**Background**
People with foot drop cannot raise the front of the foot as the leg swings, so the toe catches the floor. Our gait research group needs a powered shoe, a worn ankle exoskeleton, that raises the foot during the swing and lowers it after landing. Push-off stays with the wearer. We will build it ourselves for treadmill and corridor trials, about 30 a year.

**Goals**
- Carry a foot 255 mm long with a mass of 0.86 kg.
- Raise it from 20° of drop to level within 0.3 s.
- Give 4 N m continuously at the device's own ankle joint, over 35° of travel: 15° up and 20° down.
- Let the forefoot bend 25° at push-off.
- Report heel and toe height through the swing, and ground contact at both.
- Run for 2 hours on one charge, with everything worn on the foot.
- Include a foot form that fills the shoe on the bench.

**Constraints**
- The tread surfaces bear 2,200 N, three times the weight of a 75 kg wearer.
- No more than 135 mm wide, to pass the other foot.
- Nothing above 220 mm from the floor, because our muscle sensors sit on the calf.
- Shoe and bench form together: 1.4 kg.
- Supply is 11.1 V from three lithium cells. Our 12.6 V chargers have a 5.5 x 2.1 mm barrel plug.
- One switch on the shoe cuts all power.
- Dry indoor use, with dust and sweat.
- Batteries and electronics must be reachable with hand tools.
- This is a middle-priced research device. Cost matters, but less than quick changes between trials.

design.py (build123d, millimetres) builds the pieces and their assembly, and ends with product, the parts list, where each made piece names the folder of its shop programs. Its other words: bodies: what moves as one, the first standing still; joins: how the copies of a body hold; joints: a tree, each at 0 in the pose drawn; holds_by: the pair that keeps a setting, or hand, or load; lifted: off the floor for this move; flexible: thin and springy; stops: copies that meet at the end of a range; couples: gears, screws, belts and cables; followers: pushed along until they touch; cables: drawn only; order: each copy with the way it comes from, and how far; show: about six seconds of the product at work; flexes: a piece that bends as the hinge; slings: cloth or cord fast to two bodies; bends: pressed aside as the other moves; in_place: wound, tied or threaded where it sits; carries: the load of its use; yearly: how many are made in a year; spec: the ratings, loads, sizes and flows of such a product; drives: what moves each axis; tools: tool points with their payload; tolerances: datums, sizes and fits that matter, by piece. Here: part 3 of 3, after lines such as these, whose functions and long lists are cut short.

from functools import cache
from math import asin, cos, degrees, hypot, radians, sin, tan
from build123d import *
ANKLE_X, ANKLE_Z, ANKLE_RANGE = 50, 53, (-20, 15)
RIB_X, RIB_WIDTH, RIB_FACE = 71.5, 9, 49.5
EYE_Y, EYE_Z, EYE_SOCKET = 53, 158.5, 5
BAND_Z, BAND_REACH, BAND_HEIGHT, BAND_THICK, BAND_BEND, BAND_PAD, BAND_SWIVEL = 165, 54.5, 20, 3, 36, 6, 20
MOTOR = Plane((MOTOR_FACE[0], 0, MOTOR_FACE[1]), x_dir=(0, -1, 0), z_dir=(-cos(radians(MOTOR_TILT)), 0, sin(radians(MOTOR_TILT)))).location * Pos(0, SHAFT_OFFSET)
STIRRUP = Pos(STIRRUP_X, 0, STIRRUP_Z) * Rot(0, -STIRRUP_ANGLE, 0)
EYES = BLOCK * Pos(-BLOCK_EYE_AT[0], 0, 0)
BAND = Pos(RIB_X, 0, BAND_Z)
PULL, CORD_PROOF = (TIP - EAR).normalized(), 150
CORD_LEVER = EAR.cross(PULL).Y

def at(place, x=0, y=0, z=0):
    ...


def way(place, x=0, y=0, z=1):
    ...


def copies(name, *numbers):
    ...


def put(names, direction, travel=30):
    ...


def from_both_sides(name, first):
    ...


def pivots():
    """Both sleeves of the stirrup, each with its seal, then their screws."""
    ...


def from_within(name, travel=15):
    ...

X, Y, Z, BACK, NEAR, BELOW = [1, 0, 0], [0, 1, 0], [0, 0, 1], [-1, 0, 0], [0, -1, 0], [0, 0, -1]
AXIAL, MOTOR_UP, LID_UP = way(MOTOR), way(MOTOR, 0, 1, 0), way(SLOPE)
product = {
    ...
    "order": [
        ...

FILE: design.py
        put(["Near tape-1"], NEAR, 4), put(["Far tape-1"], Y, 4), put(["Toe tape-1"], X, 60), put(["Cloth cover-1"], Z, 150),
        {"group": "strut", "steps": [{"put": ["Stirrup-1"]}, put(["Cord block-1"], way(STIRRUP, -1, 0, 0)), put(copies("Block screw, thread lock", 1, 2), way(STIRRUP, -1, 0, 0))]},
        put(["@strut"], way(STIRRUP, 1, 0, 0), 90), *pivots(), *from_both_sides("Stop screw, thread lock", 1),
        {"group": "band", "steps": [{"put": ["Heel band-1"]}, put(["Band pad-1"], X, 50)]},
        put(["@band"], Z), *from_within("Band washer"), *from_within("Band screw, thread lock"),
        put(["Cord guide-1"], AXIAL, 40), put(copies("Guide screw, thread lock", 1, 2), AXIAL, 40),
        {"group": "winch", "steps": [{"put": ["Pulley-1"]}, put(["Home pin-1"], way(MOTOR, z=-1))]},
        put(["@winch"], AXIAL), put(["Hub washer-1"], AXIAL), put(["Hub screw, thread lock-1"], AXIAL), put(copies("Cord stop", 1, 2), AXIAL),
    ],
    "show": [step for _ in range(3) for step in (
        {"move": {"pulley": -60, "toe flex": 12, "stirrup": -10, "band": 10}, "seconds": 0.8},
        {"move": {"pulley": 50, "toe flex": 0, "stirrup": 0, "band": -10}, "seconds": 0.6},
        {"move": {"pulley": 0, "band": 0}, "seconds": 0.6})],
    "spec": {"grams": 1400, "volts": 11.1, "run_hours": 2,
             "work": [{"drive": "pulley", "by": "motor", "out": "ankle", "travel": ANKLE_RANGE[1] - ANKLE_RANGE[0], "newtons": 4000, "rated": 1500}],
             "loads": [{"on": "Cord block-1", "newtons": CORD_PROOF, "at": at(EYES), "way": [-PULL.X, 0, -PULL.Z]},
                       *({"on": "Heel shell-1", "newtons": CORD_PROOF / 2, "at": [RIB_X, side * EYE_Y, EYE_Z], "way": [PULL.X, side * PULL.Y, PULL.Z]} for side in (-1, 1)),
                       {"on": "Heel band-1", "newtons": round(CORD_PROOF * CORD_LEVER / (BAND_Z - ANKLE_Z)), "at": at(BAND, BAND_THICK - BAND_REACH), "way": BACK}]},
}
